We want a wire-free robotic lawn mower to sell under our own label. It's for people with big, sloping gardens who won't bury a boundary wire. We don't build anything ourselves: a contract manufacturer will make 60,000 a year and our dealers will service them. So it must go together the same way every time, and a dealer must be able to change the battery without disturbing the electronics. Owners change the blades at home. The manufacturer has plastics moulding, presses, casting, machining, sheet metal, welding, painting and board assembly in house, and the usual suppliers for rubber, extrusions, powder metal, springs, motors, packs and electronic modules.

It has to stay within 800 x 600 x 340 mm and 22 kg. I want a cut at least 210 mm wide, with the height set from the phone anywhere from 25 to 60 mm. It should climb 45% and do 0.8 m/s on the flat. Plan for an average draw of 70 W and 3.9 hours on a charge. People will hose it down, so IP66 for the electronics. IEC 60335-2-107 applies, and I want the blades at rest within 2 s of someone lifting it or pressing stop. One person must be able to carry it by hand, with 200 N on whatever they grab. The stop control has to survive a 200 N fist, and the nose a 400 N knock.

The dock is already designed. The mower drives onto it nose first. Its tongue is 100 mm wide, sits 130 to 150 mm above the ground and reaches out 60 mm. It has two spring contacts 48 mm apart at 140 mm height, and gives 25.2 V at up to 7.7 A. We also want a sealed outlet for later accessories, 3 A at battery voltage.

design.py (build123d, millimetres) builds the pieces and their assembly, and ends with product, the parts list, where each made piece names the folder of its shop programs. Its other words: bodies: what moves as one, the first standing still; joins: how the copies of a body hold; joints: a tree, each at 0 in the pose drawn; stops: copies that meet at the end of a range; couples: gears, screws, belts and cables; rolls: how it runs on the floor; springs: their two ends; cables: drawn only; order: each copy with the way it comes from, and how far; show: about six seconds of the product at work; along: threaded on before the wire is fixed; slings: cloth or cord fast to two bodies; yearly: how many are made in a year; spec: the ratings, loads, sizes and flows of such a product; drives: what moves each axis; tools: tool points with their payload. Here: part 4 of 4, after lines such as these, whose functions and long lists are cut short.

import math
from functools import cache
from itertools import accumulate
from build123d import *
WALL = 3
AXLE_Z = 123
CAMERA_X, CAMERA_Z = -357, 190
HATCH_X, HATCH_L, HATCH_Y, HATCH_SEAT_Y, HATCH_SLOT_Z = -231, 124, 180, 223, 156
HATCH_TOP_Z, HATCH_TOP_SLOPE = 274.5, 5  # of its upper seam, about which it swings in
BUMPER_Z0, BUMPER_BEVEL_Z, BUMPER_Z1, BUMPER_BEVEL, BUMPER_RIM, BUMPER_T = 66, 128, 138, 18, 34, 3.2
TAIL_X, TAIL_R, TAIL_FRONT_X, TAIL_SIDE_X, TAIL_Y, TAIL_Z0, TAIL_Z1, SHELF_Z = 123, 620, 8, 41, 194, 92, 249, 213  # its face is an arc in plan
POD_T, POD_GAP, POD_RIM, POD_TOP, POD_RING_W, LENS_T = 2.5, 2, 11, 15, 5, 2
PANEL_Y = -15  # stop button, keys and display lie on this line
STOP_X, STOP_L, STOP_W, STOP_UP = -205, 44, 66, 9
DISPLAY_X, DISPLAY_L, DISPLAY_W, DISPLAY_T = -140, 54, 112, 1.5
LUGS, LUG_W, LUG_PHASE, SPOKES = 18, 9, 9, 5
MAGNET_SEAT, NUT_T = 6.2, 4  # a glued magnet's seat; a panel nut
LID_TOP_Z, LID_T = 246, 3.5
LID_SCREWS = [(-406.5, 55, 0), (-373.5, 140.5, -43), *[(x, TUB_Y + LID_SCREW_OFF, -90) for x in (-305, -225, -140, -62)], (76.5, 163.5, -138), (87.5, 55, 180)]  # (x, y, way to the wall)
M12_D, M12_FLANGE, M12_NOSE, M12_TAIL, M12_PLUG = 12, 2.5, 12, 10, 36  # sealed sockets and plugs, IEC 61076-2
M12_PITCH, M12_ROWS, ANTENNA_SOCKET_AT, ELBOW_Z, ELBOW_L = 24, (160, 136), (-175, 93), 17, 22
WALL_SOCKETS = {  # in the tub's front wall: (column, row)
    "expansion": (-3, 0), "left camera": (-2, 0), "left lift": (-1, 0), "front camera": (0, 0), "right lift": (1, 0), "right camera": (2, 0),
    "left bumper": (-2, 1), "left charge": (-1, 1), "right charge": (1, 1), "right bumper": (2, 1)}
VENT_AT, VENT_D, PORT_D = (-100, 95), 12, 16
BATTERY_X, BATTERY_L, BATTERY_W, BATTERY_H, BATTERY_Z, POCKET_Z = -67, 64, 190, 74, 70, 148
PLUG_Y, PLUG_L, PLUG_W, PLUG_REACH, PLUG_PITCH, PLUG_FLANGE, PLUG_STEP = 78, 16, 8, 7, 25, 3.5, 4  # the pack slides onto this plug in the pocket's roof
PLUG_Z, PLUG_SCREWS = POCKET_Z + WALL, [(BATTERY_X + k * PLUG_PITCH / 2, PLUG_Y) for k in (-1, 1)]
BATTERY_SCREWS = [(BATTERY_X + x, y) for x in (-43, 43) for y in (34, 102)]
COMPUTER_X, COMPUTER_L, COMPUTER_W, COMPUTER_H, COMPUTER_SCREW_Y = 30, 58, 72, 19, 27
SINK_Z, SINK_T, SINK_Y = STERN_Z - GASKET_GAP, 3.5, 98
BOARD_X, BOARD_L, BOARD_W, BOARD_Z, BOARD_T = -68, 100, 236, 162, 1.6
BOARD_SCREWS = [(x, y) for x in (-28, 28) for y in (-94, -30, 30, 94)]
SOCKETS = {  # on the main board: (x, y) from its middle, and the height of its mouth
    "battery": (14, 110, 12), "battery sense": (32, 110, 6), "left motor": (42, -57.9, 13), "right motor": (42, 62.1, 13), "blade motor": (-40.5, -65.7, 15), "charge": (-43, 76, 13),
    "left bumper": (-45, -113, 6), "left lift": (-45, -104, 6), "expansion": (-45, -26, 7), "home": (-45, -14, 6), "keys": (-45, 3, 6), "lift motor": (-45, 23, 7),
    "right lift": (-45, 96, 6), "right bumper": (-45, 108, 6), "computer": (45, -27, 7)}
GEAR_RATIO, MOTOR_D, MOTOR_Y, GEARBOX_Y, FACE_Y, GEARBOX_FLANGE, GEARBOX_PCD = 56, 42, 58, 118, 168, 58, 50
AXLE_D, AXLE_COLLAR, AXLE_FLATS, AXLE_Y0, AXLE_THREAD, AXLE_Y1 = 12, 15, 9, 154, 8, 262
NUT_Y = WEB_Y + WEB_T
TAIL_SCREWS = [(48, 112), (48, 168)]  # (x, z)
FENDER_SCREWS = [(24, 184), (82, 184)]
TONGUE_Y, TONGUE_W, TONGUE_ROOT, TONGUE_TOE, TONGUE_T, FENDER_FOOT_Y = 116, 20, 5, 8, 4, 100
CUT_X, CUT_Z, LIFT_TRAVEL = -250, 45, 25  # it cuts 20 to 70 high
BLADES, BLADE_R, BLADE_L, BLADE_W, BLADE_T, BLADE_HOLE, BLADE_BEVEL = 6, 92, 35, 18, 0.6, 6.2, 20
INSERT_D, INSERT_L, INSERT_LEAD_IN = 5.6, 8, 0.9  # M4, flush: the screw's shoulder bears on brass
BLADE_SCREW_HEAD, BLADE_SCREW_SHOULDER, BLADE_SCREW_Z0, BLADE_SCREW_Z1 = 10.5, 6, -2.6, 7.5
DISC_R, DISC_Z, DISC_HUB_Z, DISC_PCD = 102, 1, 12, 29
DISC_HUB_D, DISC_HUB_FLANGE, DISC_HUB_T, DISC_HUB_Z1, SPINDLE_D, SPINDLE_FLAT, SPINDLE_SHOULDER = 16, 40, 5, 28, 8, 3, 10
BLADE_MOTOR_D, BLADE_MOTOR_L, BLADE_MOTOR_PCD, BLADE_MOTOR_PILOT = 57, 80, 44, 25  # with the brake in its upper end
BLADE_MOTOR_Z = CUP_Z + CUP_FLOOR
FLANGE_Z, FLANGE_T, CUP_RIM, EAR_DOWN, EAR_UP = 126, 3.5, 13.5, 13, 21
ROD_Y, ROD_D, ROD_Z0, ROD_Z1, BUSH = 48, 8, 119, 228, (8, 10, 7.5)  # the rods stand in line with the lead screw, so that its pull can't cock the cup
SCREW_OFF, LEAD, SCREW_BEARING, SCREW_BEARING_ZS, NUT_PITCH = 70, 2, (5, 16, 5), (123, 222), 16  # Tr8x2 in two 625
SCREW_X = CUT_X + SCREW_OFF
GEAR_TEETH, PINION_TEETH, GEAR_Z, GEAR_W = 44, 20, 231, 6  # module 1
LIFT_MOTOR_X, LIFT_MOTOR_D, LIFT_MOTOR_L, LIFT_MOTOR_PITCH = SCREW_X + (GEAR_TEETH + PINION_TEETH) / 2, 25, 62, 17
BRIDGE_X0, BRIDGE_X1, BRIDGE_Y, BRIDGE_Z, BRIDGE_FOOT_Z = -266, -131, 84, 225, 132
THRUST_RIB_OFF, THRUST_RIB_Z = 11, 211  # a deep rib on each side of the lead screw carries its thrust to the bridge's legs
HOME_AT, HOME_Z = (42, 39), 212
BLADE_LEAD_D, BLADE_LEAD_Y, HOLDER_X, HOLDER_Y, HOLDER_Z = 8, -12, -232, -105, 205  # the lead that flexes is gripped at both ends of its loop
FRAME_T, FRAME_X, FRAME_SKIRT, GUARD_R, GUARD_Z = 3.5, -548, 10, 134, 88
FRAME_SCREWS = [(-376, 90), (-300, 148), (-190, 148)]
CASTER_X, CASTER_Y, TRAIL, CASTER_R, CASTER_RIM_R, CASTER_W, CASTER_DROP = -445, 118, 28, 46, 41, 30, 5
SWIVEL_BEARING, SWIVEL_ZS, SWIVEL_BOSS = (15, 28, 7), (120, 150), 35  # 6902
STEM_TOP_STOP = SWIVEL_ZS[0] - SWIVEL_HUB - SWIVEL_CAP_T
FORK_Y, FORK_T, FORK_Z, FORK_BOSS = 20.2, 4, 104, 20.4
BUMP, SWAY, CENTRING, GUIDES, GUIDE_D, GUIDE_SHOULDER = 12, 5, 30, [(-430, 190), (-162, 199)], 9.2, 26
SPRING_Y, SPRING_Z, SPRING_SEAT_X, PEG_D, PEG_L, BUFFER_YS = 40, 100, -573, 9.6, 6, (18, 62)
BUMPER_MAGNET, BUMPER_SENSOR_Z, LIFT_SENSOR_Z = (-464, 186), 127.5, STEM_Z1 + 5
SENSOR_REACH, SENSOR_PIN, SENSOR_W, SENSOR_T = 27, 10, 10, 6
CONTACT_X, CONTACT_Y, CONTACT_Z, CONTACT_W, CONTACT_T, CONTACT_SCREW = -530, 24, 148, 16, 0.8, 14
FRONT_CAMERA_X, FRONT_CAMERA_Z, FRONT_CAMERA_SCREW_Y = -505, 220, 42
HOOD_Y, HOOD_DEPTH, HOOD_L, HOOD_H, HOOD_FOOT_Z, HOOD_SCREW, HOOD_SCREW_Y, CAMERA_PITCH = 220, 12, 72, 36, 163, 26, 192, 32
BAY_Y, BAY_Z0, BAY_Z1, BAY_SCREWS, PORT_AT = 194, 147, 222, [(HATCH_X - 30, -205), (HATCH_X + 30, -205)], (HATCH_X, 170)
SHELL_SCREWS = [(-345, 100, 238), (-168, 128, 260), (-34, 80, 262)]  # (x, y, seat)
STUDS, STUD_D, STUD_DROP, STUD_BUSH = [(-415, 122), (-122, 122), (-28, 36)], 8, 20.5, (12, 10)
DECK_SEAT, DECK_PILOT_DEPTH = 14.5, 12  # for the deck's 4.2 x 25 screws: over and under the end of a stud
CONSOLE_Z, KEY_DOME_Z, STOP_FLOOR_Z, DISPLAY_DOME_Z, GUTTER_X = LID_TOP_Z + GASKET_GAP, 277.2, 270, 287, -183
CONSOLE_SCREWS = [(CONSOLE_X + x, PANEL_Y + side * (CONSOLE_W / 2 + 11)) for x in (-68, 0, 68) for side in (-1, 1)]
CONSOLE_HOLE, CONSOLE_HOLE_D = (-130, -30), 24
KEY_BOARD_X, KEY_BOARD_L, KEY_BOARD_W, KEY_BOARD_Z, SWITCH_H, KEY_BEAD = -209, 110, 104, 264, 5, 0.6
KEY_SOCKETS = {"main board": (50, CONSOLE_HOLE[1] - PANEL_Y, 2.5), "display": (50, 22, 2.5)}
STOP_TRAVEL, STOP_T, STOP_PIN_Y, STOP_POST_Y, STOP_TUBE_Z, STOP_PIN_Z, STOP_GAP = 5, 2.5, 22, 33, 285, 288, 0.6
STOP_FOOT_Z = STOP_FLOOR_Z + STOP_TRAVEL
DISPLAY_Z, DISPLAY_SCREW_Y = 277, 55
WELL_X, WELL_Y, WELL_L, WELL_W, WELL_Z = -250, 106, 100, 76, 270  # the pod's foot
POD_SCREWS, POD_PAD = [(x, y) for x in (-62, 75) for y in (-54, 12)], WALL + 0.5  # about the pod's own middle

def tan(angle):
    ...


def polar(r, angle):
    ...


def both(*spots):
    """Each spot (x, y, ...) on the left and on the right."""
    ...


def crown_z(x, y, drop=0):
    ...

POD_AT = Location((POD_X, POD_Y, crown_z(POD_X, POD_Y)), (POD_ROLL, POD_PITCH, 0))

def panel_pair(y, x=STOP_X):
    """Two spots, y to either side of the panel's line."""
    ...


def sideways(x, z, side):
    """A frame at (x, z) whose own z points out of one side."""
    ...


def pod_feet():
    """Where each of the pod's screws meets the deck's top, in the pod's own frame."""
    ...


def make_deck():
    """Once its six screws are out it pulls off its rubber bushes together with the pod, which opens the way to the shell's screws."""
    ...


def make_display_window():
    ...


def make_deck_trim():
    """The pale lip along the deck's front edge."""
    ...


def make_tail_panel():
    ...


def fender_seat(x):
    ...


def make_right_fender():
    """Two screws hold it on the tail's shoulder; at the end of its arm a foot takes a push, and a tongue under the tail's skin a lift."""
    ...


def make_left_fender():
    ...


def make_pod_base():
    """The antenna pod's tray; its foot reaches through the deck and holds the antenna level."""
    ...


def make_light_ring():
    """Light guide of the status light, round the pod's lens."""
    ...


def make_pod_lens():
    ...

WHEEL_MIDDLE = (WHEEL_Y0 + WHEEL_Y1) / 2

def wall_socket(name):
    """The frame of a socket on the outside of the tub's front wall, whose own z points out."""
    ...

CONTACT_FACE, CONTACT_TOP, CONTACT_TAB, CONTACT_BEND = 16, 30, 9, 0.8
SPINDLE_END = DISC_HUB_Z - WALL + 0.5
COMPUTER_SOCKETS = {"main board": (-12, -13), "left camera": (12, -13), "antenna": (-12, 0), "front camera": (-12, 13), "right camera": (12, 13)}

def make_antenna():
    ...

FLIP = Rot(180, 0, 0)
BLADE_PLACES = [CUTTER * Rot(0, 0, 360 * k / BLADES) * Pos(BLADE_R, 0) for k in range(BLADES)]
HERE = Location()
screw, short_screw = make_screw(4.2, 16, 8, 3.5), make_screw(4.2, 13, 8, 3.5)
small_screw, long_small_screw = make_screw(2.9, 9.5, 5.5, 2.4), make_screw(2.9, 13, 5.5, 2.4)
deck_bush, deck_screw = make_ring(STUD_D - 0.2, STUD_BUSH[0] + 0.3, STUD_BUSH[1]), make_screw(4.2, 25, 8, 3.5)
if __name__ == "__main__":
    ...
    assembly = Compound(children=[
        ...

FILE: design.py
        HERE * make_deck(),  # Deck-1
        *[Pos(x, y, crown_z(x, y) - STUD_DROP + DECK_SEAT) * deck_screw for x, y in both(*STUDS)],  # Deck screw
        HERE * make_deck_trim(),  # Deck trim-1
        HERE * make_display_window(),  # Display window-1
        POD_AT * make_pod_base(),  # Pod base-1
        *[POD_AT * foot * Pos(0, 0, -POD_PAD) * FLIP * small_screw for foot in pod_feet()],  # Pod screw
        Pos(WELL_X, WELL_Y, WELL_Z + POD_T) * make_antenna(),  # Antenna-1
        POD_AT * make_light_ring(),  # Light ring-1
        POD_AT * make_pod_lens(),  # Pod lens-1
        HERE * make_tail_panel(),  # Tail panel-1
        *[sideways(x, z, side) * Pos(0, 0, TAIL_Y - 0.05) * screw for side in (-1, 1) for x, z in TAIL_SCREWS],  # Tail screw
        HERE * make_left_fender(),  # Left fender-1
        HERE * make_right_fender(),  # Right fender-1
        *[Pos(x, y, fender_seat(x) - WALL - 0.08) * FLIP * short_screw for x, y in both(*FENDER_SCREWS)],  # Fender screw
    ])


# ---------------------------------------------------------------- cables
def lead(d, *corners, finish="black rubber", body="frame"):
    """A cable along straight runs, with a bend of a little over three diameters at each corner."""
    points = [Vector(*corner) for corner in corners]
    ways = [(b - a).normalized() for a, b in zip(points, points[1:])]
    stations = [(points[0], ways[0])]
    for corner, come, go in zip(points[1:], ways, ways[1:]):
        reach = 3.1 * d * tan(come.get_angle(go) / 2)
        stations += [(corner - come * reach, come), (corner + go * reach, go)]
    stations.append((points[-1], ways[-1]))
    return {"d": d, "finish": finish, "through": [[body, [round(v, 2) for v in point], [round(v, 3) for v in way]] for point, way in stations]}


def spliced(first, second):
    """One cable of two leads, which hangs free between them."""
    return first | {"through": first["through"] + second["through"]}


def plug(name, z, dy=0):
    """Down from the height z into a socket of the main board."""
    x, y, height = SOCKETS[name]
    return (BOARD_X + x, y + dy, z), (BOARD_X + x, y + dy, BOARD_Z + BOARD_T + height)


def on_axis(name, *heights):
    """Points on the axis of a wall socket, at heights over the wall's outside."""
    return [tuple((wall_socket(name) * Pos(0, 0, height)).position) for height in heights]


def wall_plug(name, run):
    """Straight into a plug at the tub's front wall."""
    return on_axis(name, M12_PLUG + run, M12_PLUG)


def to_computer(name, z):
    x, y = COMPUTER_SOCKETS[name]
    return (COMPUTER_X + x, y, z), (COMPUTER_X + x, y, SINK_Z + COMPUTER_H)


def along_wall(name, side, rank, end_x):
    """From the back of a wall socket to one side, and aft outside the lift. The leads of a row lie side by side, rank 0 next to the wall."""
    tail, (x, y, z) = on_axis(name, -M12_TAIL, -M12_TAIL - 10 - LANE_PITCH * rank)
    knee, lane = 106 - 2.5 * rank, LANES[WALL_SOCKETS[name][1]] - LANE_PITCH * rank
    return [tail, (x, y, z), (x, side * knee, z), (x + lane - knee, side * lane, z), (end_x, side * lane, z)]


def to_board(way, *corners, socket, dy=0):
    """On from the end of a way along the wall: up to the first corner (y, z), through the others (x, y), and down into a socket."""
    (y, z), *more = corners
    return *way, (way[-1][0], y, z), *[(*corner, z) for corner in more], *plug(socket, z, dy)


def over_to_computer(way, name):
    return *way, *to_computer(name, way[-1][2])


def key_plug(name):
    x, y, height = KEY_SOCKETS[name]
    return KEY_BOARD_X + x + 4, PANEL_Y + y, KEY_BOARD_Z + BOARD_T + height


ROOF_Z, LOOP_Z, CAMERA_LEAD_Y = LID_TOP_Z + 2.5, 222, HOOD_Y - HOOD_DEPTH - 15
BLADE_LEAD_Z = CUT_Z + FLANGE_Z + CUP_RIM + 5
HOME_LEAD_Y, HOME_LEAD_Z = 12 - BRIDGE_Y, THRUST_RIB_Z - 4  # under the thrust ribs, beside the cup's arm
LANES, LANE_PITCH, SENSOR_TAIL = (156, 138), 6, SENSOR_PIN + SENSOR_W / 2

# Rails
#   battery  21.6 V (18 to 25.2), 14 A rated, 30 A peak: pack with its protection -> blind-mate plug -> battery lead, 2 x 4 mm2 on an XT60 -> 30 A fuse -> main switch.
#            The power key or a live dock turns that on and the controller holds it; a long press turns it off, and the pack then feeds nothing.
#   charge   25.2 V, 7.7 A: dock -> two contacts -> charge leads, 1.5 mm2 -> 12 A fuse, ideal diode, charge switch and shunt -> battery rail.
#            The controller reads the dock's volts, the current and, by the sense lead, the pack's thermistor.
#   12 V     30 mA, L7812 on the main board: the nine gate drivers
#   5 V      3 A, TPS5430 on the main board: vision computer (which feeds cameras and antenna), key board, display, buzzer, all Hall sensors and the encoder.
#            Two diodes feed it from the battery rail or from the dock, ahead of the charge switch, so that the controller runs and charges when the pack is flat.
#   3.3 V    0.3 A, AMS1117 on the main board: controller, inertial unit and the stop buffers
# Loads and inputs
#   wheel motors, 3.8 A rated and 7 A peak each: three MOSFET half bridges and a shunt each, shut by a comparator at 9.7 A; phases (1 mm2), Hall sensors and brake in the wheel motor cables
#   blade motor, 5.6 A rated and 11 A peak: the same, shut at 16 A; phases (2.5 mm2), Hall sensors, thermistor and brake in the blade motor cable, with a loop for the lift
#   brakes, 5 W for all three while held open: battery rail, through a switch for the wheels' two and one for the blade motor's. Brake and thermistor share the Hall sensors' ground, so that ten cores do
#   lift motor, 0.2 A: DRV8871, which limits the current to that; motor and encoder in the lift motor cable
#   bumper, lift and home Hall switches: controller inputs, a cable each. The inertial unit stops the blades when the tail is picked up: it pitches while the wheels lose their load.
#   cameras, range sensor and antenna: vision computer, a cable each; the computer cable takes power and a serial line to it
#   keys, rain sensor, display and stop button: key board cable, and display cable; expansion socket: battery rail through a 3 A fuse, expansion cable
#   stop button: each of its two magnets works a latched channel on the key board. Either of them, a lost magnet or a broken core turns off the buffers that carry all
#   thirteen PWM lines; pull-downs then make the half bridges short the windings, and the three spring-applied brakes close. There is no fan.
# Each lead outside the tub ends in a coded M12 plug. The lid's two leads and the antenna's have loops, so that lid and deck can be held clear while they are plugged.
CABLES = [
    lead(7, (BATTERY_X - 3, PLUG_Y + PLUG_W / 2, PLUG_Z + 4.5), (BATTERY_X - 3, 135, PLUG_Z + 4.5), (-104, 135, LOOP_Z), *plug("battery", LOOP_Z), finish="red rubber"),
    lead(3, (BATTERY_X + 4.5, PLUG_Y + PLUG_W / 2, PLUG_Z + 4.5), (BATTERY_X + 4.5, 102, PLUG_Z + 4.5), (-36, 131, PLUG_Z + 4.5), (-36, 131, 186), *plug("battery sense", 186)),
    lead(4, *plug("computer", 186)[::-1], (COMPUTER_X - 12, -27, 186), *to_computer("main board", 130)),
    spliced(lead(BLADE_LEAD_D, (CUT_X, BLADE_LEAD_Y, CUT_Z + BLADE_MOTOR_Z + BLADE_MOTOR_L), (CUT_X, BLADE_LEAD_Y, BLADE_LEAD_Z), (CUT_X - 40, BLADE_LEAD_Y, BLADE_LEAD_Z), body="carriage"),
            lead(BLADE_LEAD_D, (-342, -70, BLADE_LEAD_Z + 4), (-342, HOLDER_Y, BLADE_LEAD_Z + 4), (-300, HOLDER_Y, HOLDER_Z), (-132, HOLDER_Y, HOLDER_Z), *plug("blade motor", HOLDER_Z))),
    lead(3, (LIFT_MOTOR_X, 0, BRIDGE_Z - LIFT_MOTOR_L), (LIFT_MOTOR_X, 0, 150), (-126, 40, 150), (-126, 40, 184), *plug("lift motor", 184)),
    lead(3, (CUT_X + HOME_AT[0], HOME_AT[1] - SENSOR_REACH - SENSOR_TAIL, HOME_Z + 3), (CUT_X + HOME_AT[0], -ROD_Y, HOME_Z + 3),
         *[(x, HOME_LEAD_Y, HOME_LEAD_Z) for x in (CUT_X + HOME_AT[0], LIFT_MOTOR_X)], (-126, -24, HOME_Z + 3), *plug("home", HOME_Z + 3)),
    lead(4, key_plug("main board"), (CONSOLE_HOLE[0], *key_plug("main board")[1:]), (*CONSOLE_HOLE, 236), (-95, -30, LOOP_Z), (-50, -30, LOOP_Z), (-50, 30, LOOP_Z), *plug("keys", LOOP_Z)),
    lead(2.5, key_plug("display"), (DISPLAY_X, *key_plug("display")[1:]), (DISPLAY_X, key_plug("display")[1], DISPLAY_Z)),
    lead(4, (WELL_X, WELL_Y, WELL_Z + POD_T), (WELL_X, WELL_Y, ROOF_Z), (-282, WELL_Y, ROOF_Z), (-282, 138, ROOF_Z), (-222, 138, ROOF_Z),
         *[(x, ANTENNA_SOCKET_AT[1], LID_TOP_Z + ELBOW_Z) for x in (-222, ANTENNA_SOCKET_AT[0] - ELBOW_L)]),
    lead(3, (*ANTENNA_SOCKET_AT, LID_TOP_Z - M12_TAIL), (*ANTENNA_SOCKET_AT, LOOP_Z), (-70, ANTENNA_SOCKET_AT[1], LOOP_Z), (-70, 50, LOOP_Z), (-30, 0, 190), *to_computer("antenna", 175)),
    lead(4, (FRONT_CAMERA_X + 13, 0, FRONT_CAMERA_Z + 8), (-456, 0, FRONT_CAMERA_Z + 8), *wall_plug("front camera", 24)),
    lead(3, *over_to_computer(along_wall("front camera", 1, 2, COMPUTER_X - 12), "front camera")),
    lead(4, (PORT_AT[0], 10 - BAY_Y, PORT_AT[1]), (PORT_AT[0], -171, PORT_AT[1]), (-258, -171, PORT_AT[1]), (-275, -187, 180), (-275, -187, 208), (-340, -172, 208), (-415, -95, 208),
         (-456, -72, 200), *wall_plug("expansion", 24)),
    lead(3, *to_board(along_wall("expansion", -1, 0, -124), (-132, 212), socket="expansion"))]
for side, name in ((-1, "left"), (1, "right")):
    bumper_y, lift_y, right = BUMPER_MAGNET[1] - SENSOR_REACH - SENSOR_TAIL, CASTER_Y - SENSOR_REACH - SENSOR_TAIL, max(side, 0)
    core = ("black rubber", "red rubber")[right]
    CABLES += [
        lead(6, (-8, side * 100, AXLE_Z + 19.5), (-8, side * 100, 228), *plug(f"{name} motor", 228)),  # long enough to draw the drive out and unplug it
        lead(4, (BUMPER_MAGNET[0], side * bumper_y, BUMPER_SENSOR_Z + 3), (BUMPER_MAGNET[0], side * (bumper_y - 6), BUMPER_SENSOR_Z + 3), (-476, side * 128, 132), *wall_plug(f"{name} bumper", 45)),
        lead(3, *to_board(along_wall(f"{name} bumper", side, 0, -150), (side * LANES[1], 186), socket=f"{name} bumper")),
        lead(4, (CASTER_X, side * lift_y, LIFT_SENSOR_Z + 3), (CASTER_X, side * M12_PITCH, LIFT_SENSOR_Z + 3), (-476, side * M12_PITCH, 192), *wall_plug(f"{name} lift", 44)),
        lead(3, *to_board(along_wall(f"{name} lift", side, 2 - right, -138), (side * 140, 192), socket=f"{name} lift")),
        lead(4, *[(x, side * CONTACT_Y, CONTACT_Z + CONTACT_T / 2) for x in (CONTACT_X + CONTACT_TOP + CONTACT_TAB, -480)], *wall_plug(f"{name} charge", 22), finish=core),
        lead(3, *to_board(along_wall(f"{name} charge", 1, 2 - right, -182), (126 + LANE_PITCH * right, 206 - LANE_PITCH * right), (-128 + LANE_PITCH * right, 126 + LANE_PITCH * right),
                          socket="charge", dy=side * 2.75), finish=core),  # both charge leads run along the right wall
        lead(4, (CAMERA_X, side * CAMERA_LEAD_Y, CAMERA_Z + 11), (CAMERA_X, side * CAMERA_LEAD_Y, 222), (-420, side * 120, 218), (-456, side * 2 * M12_PITCH, 216), *wall_plug(f"{name} camera", 24)),
        lead(3, *over_to_computer(along_wall(f"{name} camera", side, 1 - right, COMPUTER_X + 12), f"{name} camera"))]

# ---------------------------------------------------------------- the product
GREY, DARK, BLACK, ORANGE, RED = "#565a62 plastic", "#32363c plastic", "#1b1c1f plastic", "#f2600f plastic", "#e3262e plastic"
UP, DOWN, FRONT, REAR, LEFT, RIGHT = [0, 0, 1], [0, 0, -1], [-1, 0, 0], [1, 0, 0], [0, -1, 0], [0, 1, 0]
SIDES = [(1, "left", -1), (2, "right", 1)]  # copy number, name, sign of y
GEAR_MOTOR = "brushless planetary gearbox motor 42 mm, 21.6 V 70 W 4000 rpm, 56:1, hollow output, Hall sensors, spring-applied 0.2 N m brake"
BLADE_MOTOR = "brushless motor 57 mm, 21 V 90 W 4500 rpm 0.19 N m 0.5 ohm, with shaft seal, Hall sensors, thermistor and spring-applied 0.4 N m brake"
LIFT_MOTOR = "DC gear motor 25 mm, 24 V 3 W 200 rpm 0.15 N m, with encoder"
LEAD_SCREW = "lead screw Tr8x2 with flange nut, ends machined"


def copies(name, last, first=1):
    return [f"{name}-{k}" for k in range(first, last + 1)]


def share(name, n, each):
    """The copies that belong to side n, which has each of them."""
    return copies(name, n * each, (n - 1) * each + 1)


def put(names, way=None, travel=40, **more):
    return {"put": names if isinstance(names, list) else [names], **({"from": way, "travel": travel} if way else {}), **more}


def group(name, steps, way, travel):
    return [{"group": name, "steps": steps}, put("@" + name, way, travel)]


def rings(name, k):
    return [f"{name} bearing outer-{k}", f"{name} bearing inner-{k}"]


def thread(male, d, pitch, start, end):
    return {"male": male, "d": d, "pitch": pitch, "from": list(start), "to": list(end)}


def tapped(d, pitch, spots, z0, z1):
    return [thread(False, d, pitch, (x, y, z0), (x, y, z1)) for x, y in spots]


def made(material, finish, **more):
    return {"material": material, "finish": finish, **more}


def bought(name, material, finish, grams, **more):
    return {"bought": name, "material": material, "finish": finish, "grams": grams, **more}


def stainless(name, finish="stainless steel"):
    return {"bought": name, "material": "stainless steel 304", "finish": finish}


MADE = {
    "Shell": made("ASA", GREY), "Nose panel": made("ASA", "#62666e plastic"), "Expansion hatch": made("ASA", GREY), "Bumper": made("ASA", ORANGE),
    "Deck": made("ASA", "#343946 plastic"), "Deck trim": made("ASA", "#c2c5cc plastic"), "Display window": made("PC", "#3a404d clear plastic"),
    "Sensor window": made("PC", "#141518 clear plastic"), "Tail panel": made("ASA", DARK), "Left fender": made("ASA", GREY), "Right fender": made("ASA", GREY),
    "Pod base": made("ASA", "#3e4148 plastic"), "Light ring": made("PC", "#2a4cf0 clear plastic"), "Pod lens": made("PC", "#1f2740 plastic"),
    "Stop button": made("ASA", RED), "Key mat": made("silicone", "#26282d rubber"), "Camera hood": made("ASA", BLACK), "Expansion bay": made("ASA", BLACK),
    "Wheel body": made("PA6-GF30", BLACK), "Tread": made("TPU", ORANGE), "Wheel cover": made("ASA", "#3b3f46 plastic"), "Bright panel": made("ABS", "chrome"),
    "Wheel hub": made("sintered stainless steel", "stainless steel"),
    "Axle": made("stainless steel 303", "stainless steel", threads=[thread(True, AXLE_THREAD, 1.25, (0, 0, NUT_Y + 1), (0, 0, AXLE_Y1))]),
    "Drive housing": made("aluminium A380", "aluminium", threads=tapped(4, 0.7, [polar(GEARBOX_PCD / 2, 90 * k) for k in range(4)], FACE_Y, FACE_Y + 9.5)),
    "Caster fork": made("PA6-GF30", BLACK), "Caster stem": made("stainless steel 304", "stainless steel"), "Caster pin": made("stainless steel 304", "stainless steel"),
    "Caster wheel": made("PA6-GF30", BLACK), "Caster tyre": made("TPU", DARK), "Swivel bush": made("acetal (POM)", "white plastic"),
    "Tub": made("PP-GF30", BLACK), "Lid": made("PC-ABS", BLACK), "Main seal": made("foam", "black foam"), "Console cover": made("PC", "#3a404d clear plastic"), "Console gasket": made("foam", "black foam"),
    "Battery hatch": made("PP-GF30", BLACK), "Battery gasket": made("foam", "black foam"), "Sink gasket": made("foam", "black foam"),
    "Battery pad": made("foam", "dark grey foam"), "Heat sink": made("aluminium A380", "#24272c paint"), "Front frame": made("PA6-GF30", BLACK),
    "Charging contact": made("brass C260", "nickel"), "Main board": made("FR4", "green"), "Key board": made("FR4", "green"),
    **{f"{use} spring": made("stainless steel 304", "stainless steel") for use in ("Bumper", "Stop", "Caster")},
    "Blade": made("stainless steel 420", "stainless steel"),
    "Blade screw": made("stainless steel 304", "stainless steel", threads=[thread(True, 4, 0.7, (0, 0, DISC_Z + 0.7), (0, 0, BLADE_SCREW_Z1))]),
    "Blade disc": made("PA6-GF30", DARK),
    "Disc hub": made("sintered stainless steel", "stainless steel", threads=tapped(4, 0.7, [polar(DISC_PCD / 2, 90 + 120 * k) for k in range(3)], DISC_HUB_Z, DISC_HUB_Z + DISC_HUB_T)),
    "Shield": made("PP-GF30", BLACK), "Bellows": made("rubber EPDM", "black rubber"), "Lift bridge": made("PA6-GF30", BLACK),
    "Motor cup": made("aluminium A380", "aluminium", threads=tapped(3, 0.5, both((SCREW_OFF, NUT_PITCH / 2)), FLANGE_Z + FLANGE_T, FLANGE_Z - 3)),
    "Lift gear": made("acetal (POM)", "white plastic"), "Lift pinion": made("PA6", "#e6dfc8 plastic"),
}
BOUGHT = {
    **{f"{use} screw": stainless("TAPPING 4.2x16") for use in ("Lid", "Battery", "Sink", "Housing", "Bridge", "Frame", "Hood", "Bay", "Nose", "Shell", "Tail")},
    **{f"{use} screw": stainless("TAPPING 2.9x9.5") for use in ("Computer", "Board", "Contact", "Side camera", "Front camera", "Key board", "Display", "Plug", "Pod")},
    "Deck screw": stainless("TAPPING 4.2x25"), "Hatch screw": stainless("TAPPING 4.2x16", "#f2600f paint"), "Guide screw": stainless("TAPPING 4.2x13"), "Fender screw": stainless("TAPPING 4.2x13"),
    "Sensor screw": stainless("TAPPING 2.9x13"), "Console screw": stainless("TAPPING 2.9x13"), "Nut screw": stainless("ISO4762 M3x10"),
    "Gearbox screw": stainless("ISO4762 M4x12"), "Lift motor screw": stainless("ISO7380 M3x6"),
    "Blade motor screw": stainless("ISO7380 M4x16"), "Disc screw": stainless("ISO7380 M4x8"), "Spindle screw": stainless("ISO7380 M4x10"),
    "Wheel nut": stainless("ISO7040 M8"), "Wheel washer": stainless("wide washer DIN 9021 8.4 x 24 x 2"), "Guide washer": stainless("mudguard washer 5.3 x 25 x 1.5"),
    **{f"{use} washer": stainless("wide washer DIN 9021 4.3 x 12 x 1") for use in ("Spindle", "Shield")},
    "Stem clip": stainless("DIN6799 10"), "Pin clip": stainless("DIN6799 7"), "Gear clip": stainless("DIN6799 3.2"),
    "Blade insert": bought("knurled heat-set insert M4 x 8 with a lead-in", "brass", "brass", 1, threads=tapped(4, 0.7, [(0, 0)], INSERT_LEAD_IN, INSERT_L)),
    **{f"{use} magnet": {"bought": "MAGNET 6x3"} for use in ("Home", "Stem", "Bumper", "Stop")},
    **{f"{use} bearing {part}": bought(name, material, "steel", round(grams * portion, 1)) for part, portion in (("outer", 0.7), ("inner", 0.3)) for use, name, material, grams in (
        ("Axle", "ball bearing 6001-2RS", "bearing steel 100Cr6", 22), ("Screw", "ball bearing 625-2RS", "bearing steel 100Cr6", 5),
        ("Swivel", "stainless ball bearing 6902-2RS", "stainless steel 420", 16), ("Caster", "sealed stainless caster bearing 8 x 22, with an extended inner ring", "stainless steel 420", 14))},
    "Housing O-ring": {"bought": "ORING 60x2.5"}, "Cup O-ring": {"bought": "ORING 51x2"}, "Shaft seal": bought("radial shaft lip seal 12 x 22 x 7", "rubber NBR", "black rubber", 4),
    "Deck bush": bought("rubber bush 8 x 12 x 10", "rubber EPDM", "black rubber", 1), "Guide bush": bought("flanged wrapped bush 8 x 10 x 7.5, bronze with a PTFE lining", "phosphor bronze", "bronze", 2.5),
    "Bellows tie": bought("stainless ball-lock cable tie 4.6 x 360", "stainless steel 304", "stainless steel", 4, flexible=True),
    "Guide rod": bought("hardened and ground stainless shaft 8 h6 x 109", "stainless steel 420", "stainless steel", 43),
    "Gearbox case": bought(GEAR_MOTOR, "steel", "steel", 260), "Planet carrier": bought(GEAR_MOTOR, "steel", "steel", 280),
    "Wheel motor stator": bought(GEAR_MOTOR, "steel", "black paint", 560), "Wheel motor rotor": bought(GEAR_MOTOR, "steel", "steel", 140),
    "Blade motor stator": bought(BLADE_MOTOR, "steel", "black paint", 590, threads=tapped(4, 0.7, [polar(BLADE_MOTOR_PCD / 2, 45 + 90 * k) for k in range(4)], BLADE_MOTOR_Z, BLADE_MOTOR_Z + 9)),
    "Blade motor rotor": bought(BLADE_MOTOR, "stainless steel 420", "steel", 170, threads=tapped(4, 0.7, [(0, 0)], SPINDLE_END, SPINDLE_END + 11)),
    "Lift motor": bought(LIFT_MOTOR, "steel", "zinc steel", 105, threads=tapped(3, 0.5, both((0, LIFT_MOTOR_PITCH / 2)), 0, -5)), "Lift motor shaft": bought(LIFT_MOTOR, "steel", "steel", 3),
    "Lead screw": bought(LEAD_SCREW, "stainless steel 304", "stainless steel", 34), "Lead nut": bought(LEAD_SCREW, "brass", "brass", 12),
    "Battery": bought("lithium-ion battery pack 6S4P 21.6 V 12.8 Ah 276 Wh, with protection board, 30 A fuse and thermistor", "PC-ABS", "#2b3a55 plastic", 2000),
    "Battery plug": bought("blind-mate battery plug for a panel, 2 x 30 A and 2 signal poles", "PA6", "#d8b800 plastic", 9),
    "Vision computer": bought("vision computer module 5 V 8 W with RTK receiver, Wi-Fi, Bluetooth and 4G", "aluminium", "aluminium", 110),
    "Side camera": bought("sealed wide-angle camera module 5 V 0.6 W", "PC", BLACK, 25), "Front camera": bought("sealed camera module with time-of-flight sensor 5 V 1.5 W", "PC", BLACK, 60),
    "Display": bought("LED dot-matrix display module 5 V 1 W", "FR4", BLACK, 45), "Antenna": bought("active dual-band GNSS patch antenna with status LEDs 5 V 0.8 W", "ceramic", "#d9cfb8 plastic", 110),
    "Hall sensor": bought("potted Hall switch 5 V 5 mA, on at 28 mT and off at 22 mT", "PA6", BLACK, 5),
    "Breather vent": bought("PTFE membrane breather vent M12x1.5 with O-ring", "PA6", "#8b8e93 plastic", 2, threads=[thread(True, VENT_D, 1.5, (0, 0, -1), (0, 0, -10))]),
    **{f"{use} nut": bought("panel nut M12x1.5", "brass", "nickel", 3, threads=tapped(M12_D, 1.5, [(0, 0)], 0, NUT_T)) for use in ("Vent", "Wall", "Antenna")},
    **{f"{use} socket": bought("sealed panel connector M12 with O-ring, coded for its lead, 8 A", "brass", "nickel", 11,
                               threads=[thread(True, M12_D, 1.5, (0, 0, -1), (0, 0, -M12_TAIL)), thread(True, M12_D, 1, (0, 0, M12_FLANGE + 1), (0, 0, M12_NOSE))]) for use in ("Wall", "Antenna")},
    **{f"{use} plug": bought(f"sealed and shielded {form} cable connector M12, coded, 8 A", "brass", "nickel", 18, threads=tapped(M12_D, 1, [(0, 0)], M12_FLANGE + 1, M12_NOSE))
       for use, form in (("Wall", "straight"), ("Antenna", "angled"))},
    "Expansion socket": bought("sealed panel socket M16x1.5, 4 poles, 60 V 3 A", "PA6", BLACK, 14, threads=[thread(True, PORT_D, 1.5, (0, 0, -1), (0, 0, -10))]),
    "Socket nut": bought("panel nut M16x1.5", "brass", "nickel", 4, threads=tapped(PORT_D, 1.5, [(0, 0)], 0, NUT_T)),
}

BODIES = {"frame": ["Tub-1"]}
JOINS, JOINTS, STOPS, COUPLES, DRIVES, DRIVE_STEPS, CASTER_STEPS, HOOD_STEPS, WHEEL_STEPS = ([] for _ in range(9))
for n, name, side in SIDES:
    out, inward = [0, side, 0], [0, -side, 0]
    axle_rings, swivel_rings, caster_rings = ([rings(use, k) for k in (2 * n - 1, 2 * n)] for use in ("Axle", "Swivel", "Caster"))
    bushes = share("Swivel bush", n, 2)
    gear_motor = [f"{part}-{n}" for part in ("Gearbox case", "Planet carrier", "Wheel motor stator", "Wheel motor rotor")]
    BODIES |= {
        f"{name} wheel": [f"{part}-{n}" for part in ("Axle", "Planet carrier", "Wheel hub", "Wheel body", "Tread", "Wheel washer", "Wheel nut", "Wheel cover")]
        + share("Bright panel", n, SPOKES) + share("Axle bearing inner", n, 2),
        f"{name} rotor": [f"Wheel motor rotor-{n}"],
        f"{name} swivel": share("Swivel bush", n, 2) + share("Swivel bearing inner", n, 2),
        f"{name} fork": [f"{part}-{n}" for part in ("Caster stem", "Stem clip", "Stem magnet", "Caster fork", "Caster pin", "Pin clip")] + share("Caster bearing inner", n, 2),
        f"{name} caster": [f"Caster wheel-{n}", f"Caster tyre-{n}", *share("Caster bearing outer", n, 2)]}
    JOINS += [[f"Tread-{n}", f"Wheel body-{n}", "overmould"], [f"Wheel cover-{n}", f"Wheel body-{n}", "snap"], [f"Shaft seal-{n}", f"Drive housing-{n}", "press"],
              [f"Caster tyre-{n}", f"Caster wheel-{n}", "overmould"], [f"Caster stem-{n}", f"Caster fork-{n}", "press"], [f"Stem magnet-{n}", f"Caster stem-{n}", "glue"],
              [f"Stem clip-{n}", f"Caster stem-{n}", "snap"], [f"Pin clip-{n}", f"Caster pin-{n}", "snap"], [f"Bumper magnet-{n}", "Bumper-1", "glue"],
              *[[panel, f"Wheel cover-{n}", "glue"] for panel in share("Bright panel", n, SPOKES)],
              *[[inner, f"Axle-{n}", "press"] for _, inner in axle_rings], *[[outer, "Front frame-1", "press"] for outer, _ in swivel_rings],
              *[[outer, f"Caster wheel-{n}", "press"] for outer, _ in caster_rings], *[[bush, inner, "press"] for bush, (_, inner) in zip(bushes, swivel_rings)]]
    swivel_at = [CASTER_X, side * CASTER_Y, SWIVEL_ZS[0]]
    JOINTS += [
        {"name": f"{name} wheel", "type": "hinge", "on": "frame", "moves": f"{name} wheel", "at": [0, side * WHEEL_MIDDLE, AXLE_Z], "axis": LEFT},
        {"name": f"{name} rotor", "type": "hinge", "on": "frame", "moves": f"{name} rotor", "at": [0, side * GEARBOX_Y, AXLE_Z], "axis": LEFT},
        {"name": f"{name} swivel", "type": "hinge", "on": "frame", "moves": f"{name} swivel", "at": swivel_at, "axis": UP},
        {"name": f"{name} drop", "type": "slide", "on": f"{name} swivel", "moves": f"{name} fork", "at": swivel_at, "axis": UP, "range": [-CASTER_DROP, 0], "lifted": True, "holds_by": "load"},
        {"name": f"{name} caster", "type": "hinge", "on": f"{name} fork", "moves": f"{name} caster", "at": [CASTER_X + TRAIL, side * CASTER_Y, CASTER_R], "axis": LEFT}]
    STOPS += [{"joint": f"{name} drop", "at": 0, "between": [f"Caster stem-{n}", bushes[0]]},
              {"joint": f"{name} drop", "at": -CASTER_DROP, "between": [f"Stem clip-{n}", bushes[1]]}]
    COUPLES += [{"follows": f"{name} rotor", "drive": f"{name} wheel", "ratio": GEAR_RATIO, "between": [gear_motor[3], gear_motor[1]], "unit": True}]
    # 70 W at 4000 rpm is 0.167 N m; x 56 x 0.8 gives 7.5 N m at 71 rpm, which is 0.92 m/s
    DRIVES += [{"joint": f"{name} wheel", "by": gear_motor[2:], "rated": 7.4, "peak": 14, "speed": 428, "brake": True}]
    DRIVE_STEPS += group(f"{name} drive", [
        put(f"Drive housing-{n}"), put(f"Shaft seal-{n}", inward, 60),
        *group(f"{name} axle", [put(f"Axle-{n}"), put(axle_rings[0], inward, 35), put(axle_rings[1], out, 70)], inward, 105),
        put(gear_motor, inward, 30), put(share("Gearbox screw", n, 4), inward, 20), put(f"Housing O-ring-{n}", inward, 150)], out, 170) + [put(share("Housing screw", n, 4), out, 25)]
    CASTER_STEPS += [put(swivel_rings[0], DOWN, 25), put(swivel_rings[1], UP, 20), put(bushes[0], DOWN, 25), put(bushes[1], UP, 20), *group(f"{name} caster unit", [
        put(f"Caster fork-{n}"), put(f"Caster stem-{n}", UP, 30), put(f"Caster spring-{n}", UP, 75),
        *group(f"{name} caster wheel", [put(f"Caster wheel-{n}"), put(f"Caster tyre-{n}", out), put(caster_rings[0], inward, 15), put(caster_rings[1], out, 15)], DOWN, 70),
        put(f"Caster pin-{n}", out, 65), put(f"Pin clip-{n}", FRONT, 20)], DOWN, 80), put(f"Stem clip-{n}", FRONT, 25), put(f"Stem magnet-{n}", UP, 10)]
    HOOD_STEPS += group(f"{name} camera", [put(f"Camera hood-{n}"), put(f"Side camera-{n}", inward, 25), put(share("Side camera screw", n, 2), inward, 15)], UP, 60) + [put(share("Hood screw", n, 2), UP, 25)]
    WHEEL_STEPS += [put(f"Wheel hub-{n}", out, 45), *group(f"{name} wheel unit", [put(f"Wheel body-{n}"), put(f"Tread-{n}", out, 70)], out, 70),
                    put(f"Wheel washer-{n}", out, 30), put(f"Wheel nut-{n}", out, 30),
                    *group(f"{name} wheel cover", [put(f"Wheel cover-{n}"), put(share("Bright panel", n, SPOKES), out, 10)], out, 40)]

BODIES |= {
    "carriage": ["Motor cup-1", "Cup O-ring-1", "Bellows tie-2", "Home magnet-1", "Lead nut-1", "Blade motor stator-1", "Shield-1", *copies("Guide bush", 4), *copies("Nut screw", 2),
                 *copies("Shield washer", 4), *copies("Blade motor screw", 4)],
    "spindle": ["Blade motor rotor-1", "Disc hub-1", "Spindle washer-1", "Spindle screw-1", "Blade disc-1", *copies("Disc screw", 3), *copies("Blade insert", BLADES), *copies("Blade screw", BLADES)],
    **{f"blade {k}": [f"Blade-{k}"] for k in range(1, BLADES + 1)},
    "lead screw": ["Lead screw-1", "Lift gear-1", "Gear clip-1", *copies("Screw bearing inner", 2)],
    "lift pinion": ["Lift motor shaft-1", "Lift pinion-1"],
    "bumper": ["Bumper-1", *copies("Bumper magnet", 2)],
    "stop button": ["Stop button-1", *copies("Stop magnet", 2)]}
JOINS += [
    *[[copy, "Motor cup-1", "press"] for copy in copies("Guide bush", 4)], ["Home magnet-1", "Motor cup-1", "glue"], ["Guide rod-1", "Tub-1", "press"],
    *[[copy, "Blade disc-1", "press"] for copy in copies("Blade insert", BLADES)],  # melted in hot, on their knurls
    ["Lift pinion-1", "Lift motor shaft-1", "press"], ["Gear clip-1", "Lead screw-1", "snap"],
    ["Screw bearing inner-1", "Lead screw-1", "press"], ["Screw bearing outer-2", "Lift bridge-1", "press"], ["Battery pad-1", "Battery-1", "glue"],
    ["Bellows-1", "Tub-1", "press"], ["Bellows-1", "Motor cup-1", "press"], *[[tie, "Bellows-1", "clamp"] for tie in copies("Bellows tie", 2)],
    *[[copy, "Stop button-1", "glue"] for copy in copies("Stop magnet", 2)],
    *[[bush, other, "press"] for bush in copies("Deck bush", 2 * len(STUDS)) for other in ("Shell-1", "Deck-1")],
    ["Sensor window-1", "Nose panel-1", "glue"], ["Deck trim-1", "Deck-1", "glue"], ["Display window-1", "Deck-1", "glue"],
    ["Antenna-1", "Pod base-1", "glue"], ["Light ring-1", "Pod base-1", "glue"], ["Pod lens-1", "Light ring-1", "glue"]]

JOINTS += [
    {"name": "lift", "type": "slide", "on": "frame", "moves": "carriage", "at": [CUT_X, 0, CUT_Z + FLANGE_Z], "axis": UP, "range": [-LIFT_TRAVEL, LIFT_TRAVEL]},
    {"name": "lead screw", "type": "hinge", "on": "frame", "moves": "lead screw", "at": [SCREW_X, 0, GEAR_Z], "axis": UP},
    {"name": "lift pinion", "type": "hinge", "on": "frame", "moves": "lift pinion", "at": [LIFT_MOTOR_X, 0, GEAR_Z], "axis": UP},
    {"name": "spindle", "type": "hinge", "on": "carriage", "moves": "spindle", "at": [CUT_X, 0, CUT_Z + BLADE_MOTOR_Z], "axis": UP},
    *[{"name": f"blade {k}", "type": "hinge", "on": "spindle", "moves": f"blade {k}", "at": list(place.position), "axis": UP} for k, place in enumerate(BLADE_PLACES, 1)],
    # the bumper also sways 5 to either side at each post, when a corner or a flank is hit
    {"name": "bumper", "type": "slide", "on": "frame", "moves": "bumper", "at": [GUIDES[0][0], 0, BUMPER_Z1], "axis": REAR, "range": [0, BUMP]},
    {"name": "stop", "type": "slide", "on": "frame", "moves": "stop button", "at": [STOP_X, PANEL_Y, STOP_FOOT_Z], "axis": UP, "range": [-STOP_TRAVEL, 0]}]
STOPS += [
    {"joint": "lift", "at": -LIFT_TRAVEL, "between": ["Guide bush-3", "Tub-1"]}, {"joint": "lift", "at": LIFT_TRAVEL, "between": ["Guide bush-1", "Lift bridge-1"]},
    *[{"joint": "bumper", "at": end, "between": ["Bumper-1", "Front frame-1"]} for end in (0, BUMP)],
    {"joint": "stop", "at": 0, "between": ["Stop button-1", "Deck-1"]}, {"joint": "stop", "at": -STOP_TRAVEL, "between": ["Stop button-1", "Console cover-1"]}]
COUPLES += [
    {"follows": "lead screw", "drive": "lift", "ratio": -360 / LEAD, "between": ["Lead screw-1", "Lead nut-1"], "unit": True},
    {"follows": "lift pinion", "drive": "lead screw", "ratio": -GEAR_TEETH / PINION_TEETH, "between": ["Lift pinion-1", "Lift gear-1"]}]
DRIVES += [
    # it is run at 3500 rpm: the tips move at 43 m/s, and each blade pulls 35 N on its screw; shorted, it slows with a time constant of 0.46 s, and its brake alone stops it in 1.2 s
    {"joint": "spindle", "by": ["Blade motor stator-1", "Blade motor rotor-1"], "rated": 0.19, "peak": 0.4, "speed": 21000, "brake": True},
    # 0.15 N m x 2.2 on a self-locking screw of 2 mm lead at 25% gives 250 N, at 2.7 mm/s on 21.6 V; the driver's current limit allows no more
    {"joint": "lift", "by": ["Lift motor-1", "Lift motor shaft-1"], "rated": 250, "peak": 250, "speed": 2.7, "brake": False}]

WALL_OUT = [round(v, 4) for v in Plane(wall_socket("front camera")).z_dir]


def plugs(*uses, way=()):
    """The step that puts in the wall plugs of these uses; way: how they come to stand before their sockets."""
    names = [f"Wall plug-{k}" for k, name in enumerate(WALL_SOCKETS, 1) if name.split()[-1] in uses or name in uses]
    return put(names, path=[[round(15 * v, 3) for v in WALL_OUT], *way])


# The leads inside the tub are laid and plugged before the lid goes on, which the order doesn't list
# Metric screws have a locking patch, and the wheel nuts are drawn to 3 N m. The bellows' lower cuff is drawn down and tied while the cup is held high, before the rods go in.
ORDER = [
    put("Tub-1"), put(copies("Wall socket", len(WALL_SOCKETS)), WALL_OUT, 20), put(copies("Wall nut", len(WALL_SOCKETS)), [-v for v in WALL_OUT], 12), *DRIVE_STEPS,
    put("Sink gasket-1", DOWN), put("Heat sink-1", DOWN), put(copies("Sink screw", 4), DOWN), put("Vision computer-1", UP, 125), put(copies("Computer screw", 2), UP, 125),
    *group("carriage unit", [
        put("Motor cup-1"), put(copies("Guide bush", 2), UP, 15), put(copies("Guide bush", 4, 3), DOWN, 15), put("Home magnet-1", UP, 15),
        put("Bellows-1", DOWN, 100), put("Bellows tie-2", in_place="tied"), put("Cup O-ring-1", UP, 110), put(["Blade motor stator-1", "Blade motor rotor-1"], UP, 145),
        put(["Lead screw-1", "Lead nut-1"], UP, 75), put(copies("Nut screw", 2), UP, 20), put(rings("Screw", 1), DOWN, 15)], UP, 180),
    put("Bellows tie-1", in_place="tied"), put(copies("Guide rod", 2), UP, 80),
    *group("bridge unit", [
        put("Lift bridge-1"), put(rings("Screw", 2), DOWN, 20), put(["Lift motor-1", "Lift motor shaft-1"], DOWN, 30), put(copies("Lift motor screw", 2), UP, 15),
        put("Lift pinion-1", UP, 15), put("Hall sensor-5", DOWN, 20), put("Sensor screw-5", DOWN, 25)], UP, 115),
    put(copies("Bridge screw", 4), UP, 120), put("Lift gear-1", UP, 20), put("Gear clip-1", FRONT, 30),
    put("Shield-1", DOWN, 50), put(copies("Shield washer", 4), DOWN, 50), put(copies("Blade motor screw", 4), DOWN, 50), put("Disc hub-1", DOWN), put("Spindle washer-1", DOWN), put("Spindle screw-1", DOWN),
    *group("disc unit", [put("Blade disc-1"), put(copies("Blade insert", BLADES), DOWN, 15), put(copies("Blade", BLADES), DOWN, 10), put(copies("Blade screw", BLADES), DOWN, 15)], DOWN, 30),
    put(copies("Disc screw", 3), DOWN, 25), put("Battery plug-1", UP, 60), put(copies("Plug screw", 2), UP, 50),
    put("Main board-1", UP, 90), put(copies("Board screw", len(BOARD_SCREWS)), UP, 50),
    *group("front unit", [
        put("Front frame-1"), *CASTER_STEPS, put(copies("Hall sensor", 4), UP, 20), put(copies("Sensor screw", 4), UP, 20),
        put(copies("Charging contact", 2), UP, 25), put(copies("Contact screw", 2), UP, 20)], DOWN, 185),
    put(copies("Frame screw", 2 * len(FRAME_SCREWS)), DOWN, 70), plugs("bumper", "charge", way=[[0, 0, 110]]), plugs("lift", way=[[0, 0, 90]]),
    *group("lid unit", [
        put("Lid-1"), put("Main seal-1", DOWN, 15), put("Breather vent-1", UP, 15), put("Vent nut-1", DOWN, 15), put("Antenna socket-1", UP, 15), put("Antenna nut-1", DOWN, 15),
        put("Key board-1", UP, 25), put(copies("Key board screw", 4), UP, 25), put("Display-1", UP, 25), put(copies("Display screw", 2), UP, 25), put("Key mat-1", UP, 25),
        put("Console gasket-1", UP, 45), put("Console cover-1", UP, 45), put(copies("Console screw", len(CONSOLE_SCREWS)), UP, 45)], UP, 70),
    put(copies("Lid screw", 2 * len(LID_SCREWS)), UP, 30),
    *group("battery unit", [put("Battery-1"), put("Battery pad-1", UP, 10)], DOWN, 95), put("Battery gasket-1", DOWN, 20), put("Battery hatch-1", DOWN, 20), put(copies("Battery screw", 2 * len(BATTERY_SCREWS)), DOWN, 25),
    *group("bumper unit", [put("Bumper-1"), put(copies("Bumper magnet", 2), UP, 10)], UP, 230), put(copies("Bumper spring", 2), DOWN, 45),
    put(copies("Guide washer", 4), UP, 15), put(copies("Guide screw", 4), UP, 25), *HOOD_STEPS,
    *group("bay unit", [put("Expansion bay-1"), put("Expansion socket-1", LEFT, 45), put("Socket nut-1", RIGHT, 15)], UP, 80), put(copies("Bay screw", 2), UP, 95),
    plugs("expansion", way=[[0, M12_PITCH, 0], [0, 0, 110]]), plugs("left camera", "right camera", way=[[0, 0, 110]]),
    *group("nose unit", [put("Nose panel-1"), put("Sensor window-1", UP, 30), put("Front camera-1", UP, 35), put(copies("Front camera screw", 2), UP, 35)], UP, 100),
    put(copies("Nose screw", 2), UP, 55), plugs("front camera", way=[[0, 0, 110]]),
    put("Shell-1", UP, 160), put(copies("Shell screw", 2 * len(SHELL_SCREWS)), UP, 60),
    put("Expansion hatch-1", [0, -0.8, -0.6], 25, turn={"at": [HATCH_X, -HATCH_Y, HATCH_TOP_Z], "axis": [-1, 0, -tan(HATCH_TOP_SLOPE)], "angle": 12}),
    put(copies("Hatch screw", 2), LEFT, 30),
    put(copies("Deck bush", 2 * len(STUDS)), UP, 30), put(copies("Stop spring", 2), UP, 25),
    *group("button unit", [put("Stop button-1"), put(copies("Stop magnet", 2), DOWN, 10)], UP, 30), put("Antenna plug-1", UP, 30),
    *group("deck unit", [
        put("Deck-1"), put("Deck trim-1", DOWN, 25), put("Display window-1", UP, 10),
        *group("pod", [put("Pod base-1"), put("Antenna-1", UP, 35), put("Light ring-1", UP, 20), put("Pod lens-1", UP, 20)], UP, 35),
        put(copies("Pod screw", 4), [round(-v, 4) for v in Plane(POD_AT).z_dir], 20)], UP, 50),
    put(copies("Deck screw", 2 * len(STUDS)), UP, 40),
    *group("tail unit", [put("Tail panel-1"), put(["Left fender-1", "Right fender-1"], path=[[TONGUE_TOE, 0, 0], [0, 0, 40]]), put(copies("Fender screw", 4), DOWN, 20)], REAR, 210),
    put(copies("Tail screw", 2), LEFT, 30), put(copies("Tail screw", 4, 3), RIGHT, 30), *WHEEL_STEPS]

product = {
    "name": "Wire-free robotic lawn mower",
    "yearly": 60000,
    "pieces": {name: {"folder": name.lower().replace(" ", "_"), **piece} for name, piece in MADE.items()} | BOUGHT,
    "bodies": BODIES,
    "joins": JOINS,
    "joints": JOINTS,
    "stops": STOPS,
    "couples": COUPLES,
    "drives": DRIVES,
    "tools": [{"on": "Blade disc-1", "at": [CUT_X, 0, CUT_Z], "payload_kg": 0}],
    "slings": [["Bellows-1", "frame", "carriage"]],
    "springs": [
        *[{"copy": f"Bumper spring-{n}", "from": ["bumper", [SPRING_SEAT_X, side * SPRING_Y, SPRING_Z]], "to": ["frame", [FRAME_X - 0.5, side * SPRING_Y, SPRING_Z]]} for n, _, side in SIDES],
        *[{"copy": f"Stop spring-{n}", "from": ["frame", [*spot, STOP_FLOOR_Z]], "to": ["stop button", [*spot, STOP_TUBE_Z]]} for n, spot in enumerate(panel_pair(STOP_PIN_Y), 1)],
        *[{"copy": f"Caster spring-{n}", "from": [f"{name} fork", [CASTER_X, side * CASTER_Y, FORK_Z]], "to": [f"{name} swivel", [CASTER_X, side * CASTER_Y, STEM_TOP_STOP]]} for n, name, side in SIDES]],
    "rolls": {"along": FRONT, "wheels": [[f"{name} {joint}", f"{tyre}-{n}"] for n, name, _ in SIDES for joint, tyre in (("wheel", "Tread"), ("caster", "Caster tyre"))]},
    "cables": CABLES,
    "order": ORDER,
    "show": [
        {"move": {"lift": LIFT_TRAVEL}, "seconds": 0.8},
        {"move": {"lift": -LIFT_TRAVEL, "spindle": -720}, "seconds": 1.2},
        {"move": {"roll": 700, "spindle": -3600}, "seconds": 2.4, "steady": True},
        {"move": {"bumper": BUMP, "spindle": -3960}, "seconds": 0.3},
        {"move": {"bumper": 0, "left swivel": 180, "right swivel": -180, "spindle": -4500}, "seconds": 0.6},
        {"move": {"roll": 450, "spindle": -5580}, "seconds": 1},
        {"move": {"stop": -STOP_TRAVEL, "spindle": -5760}, "seconds": 0.4},
        {"move": {"stop": 0, "lift": 0}, "seconds": 0.5}],
    "spec": {"size": [698, 550, 307], "grams": 20000, "volts": 21.6, "watts": 70, "run_hours": 3.9, "ip": 66,
             "loads": [{"on": "Shell-1", "newtons": 200, "way": UP, "at": [80, 0, 295]}, {"joint": "stop", "newtons": 200}, {"joint": "bumper", "newtons": 400}]},
}
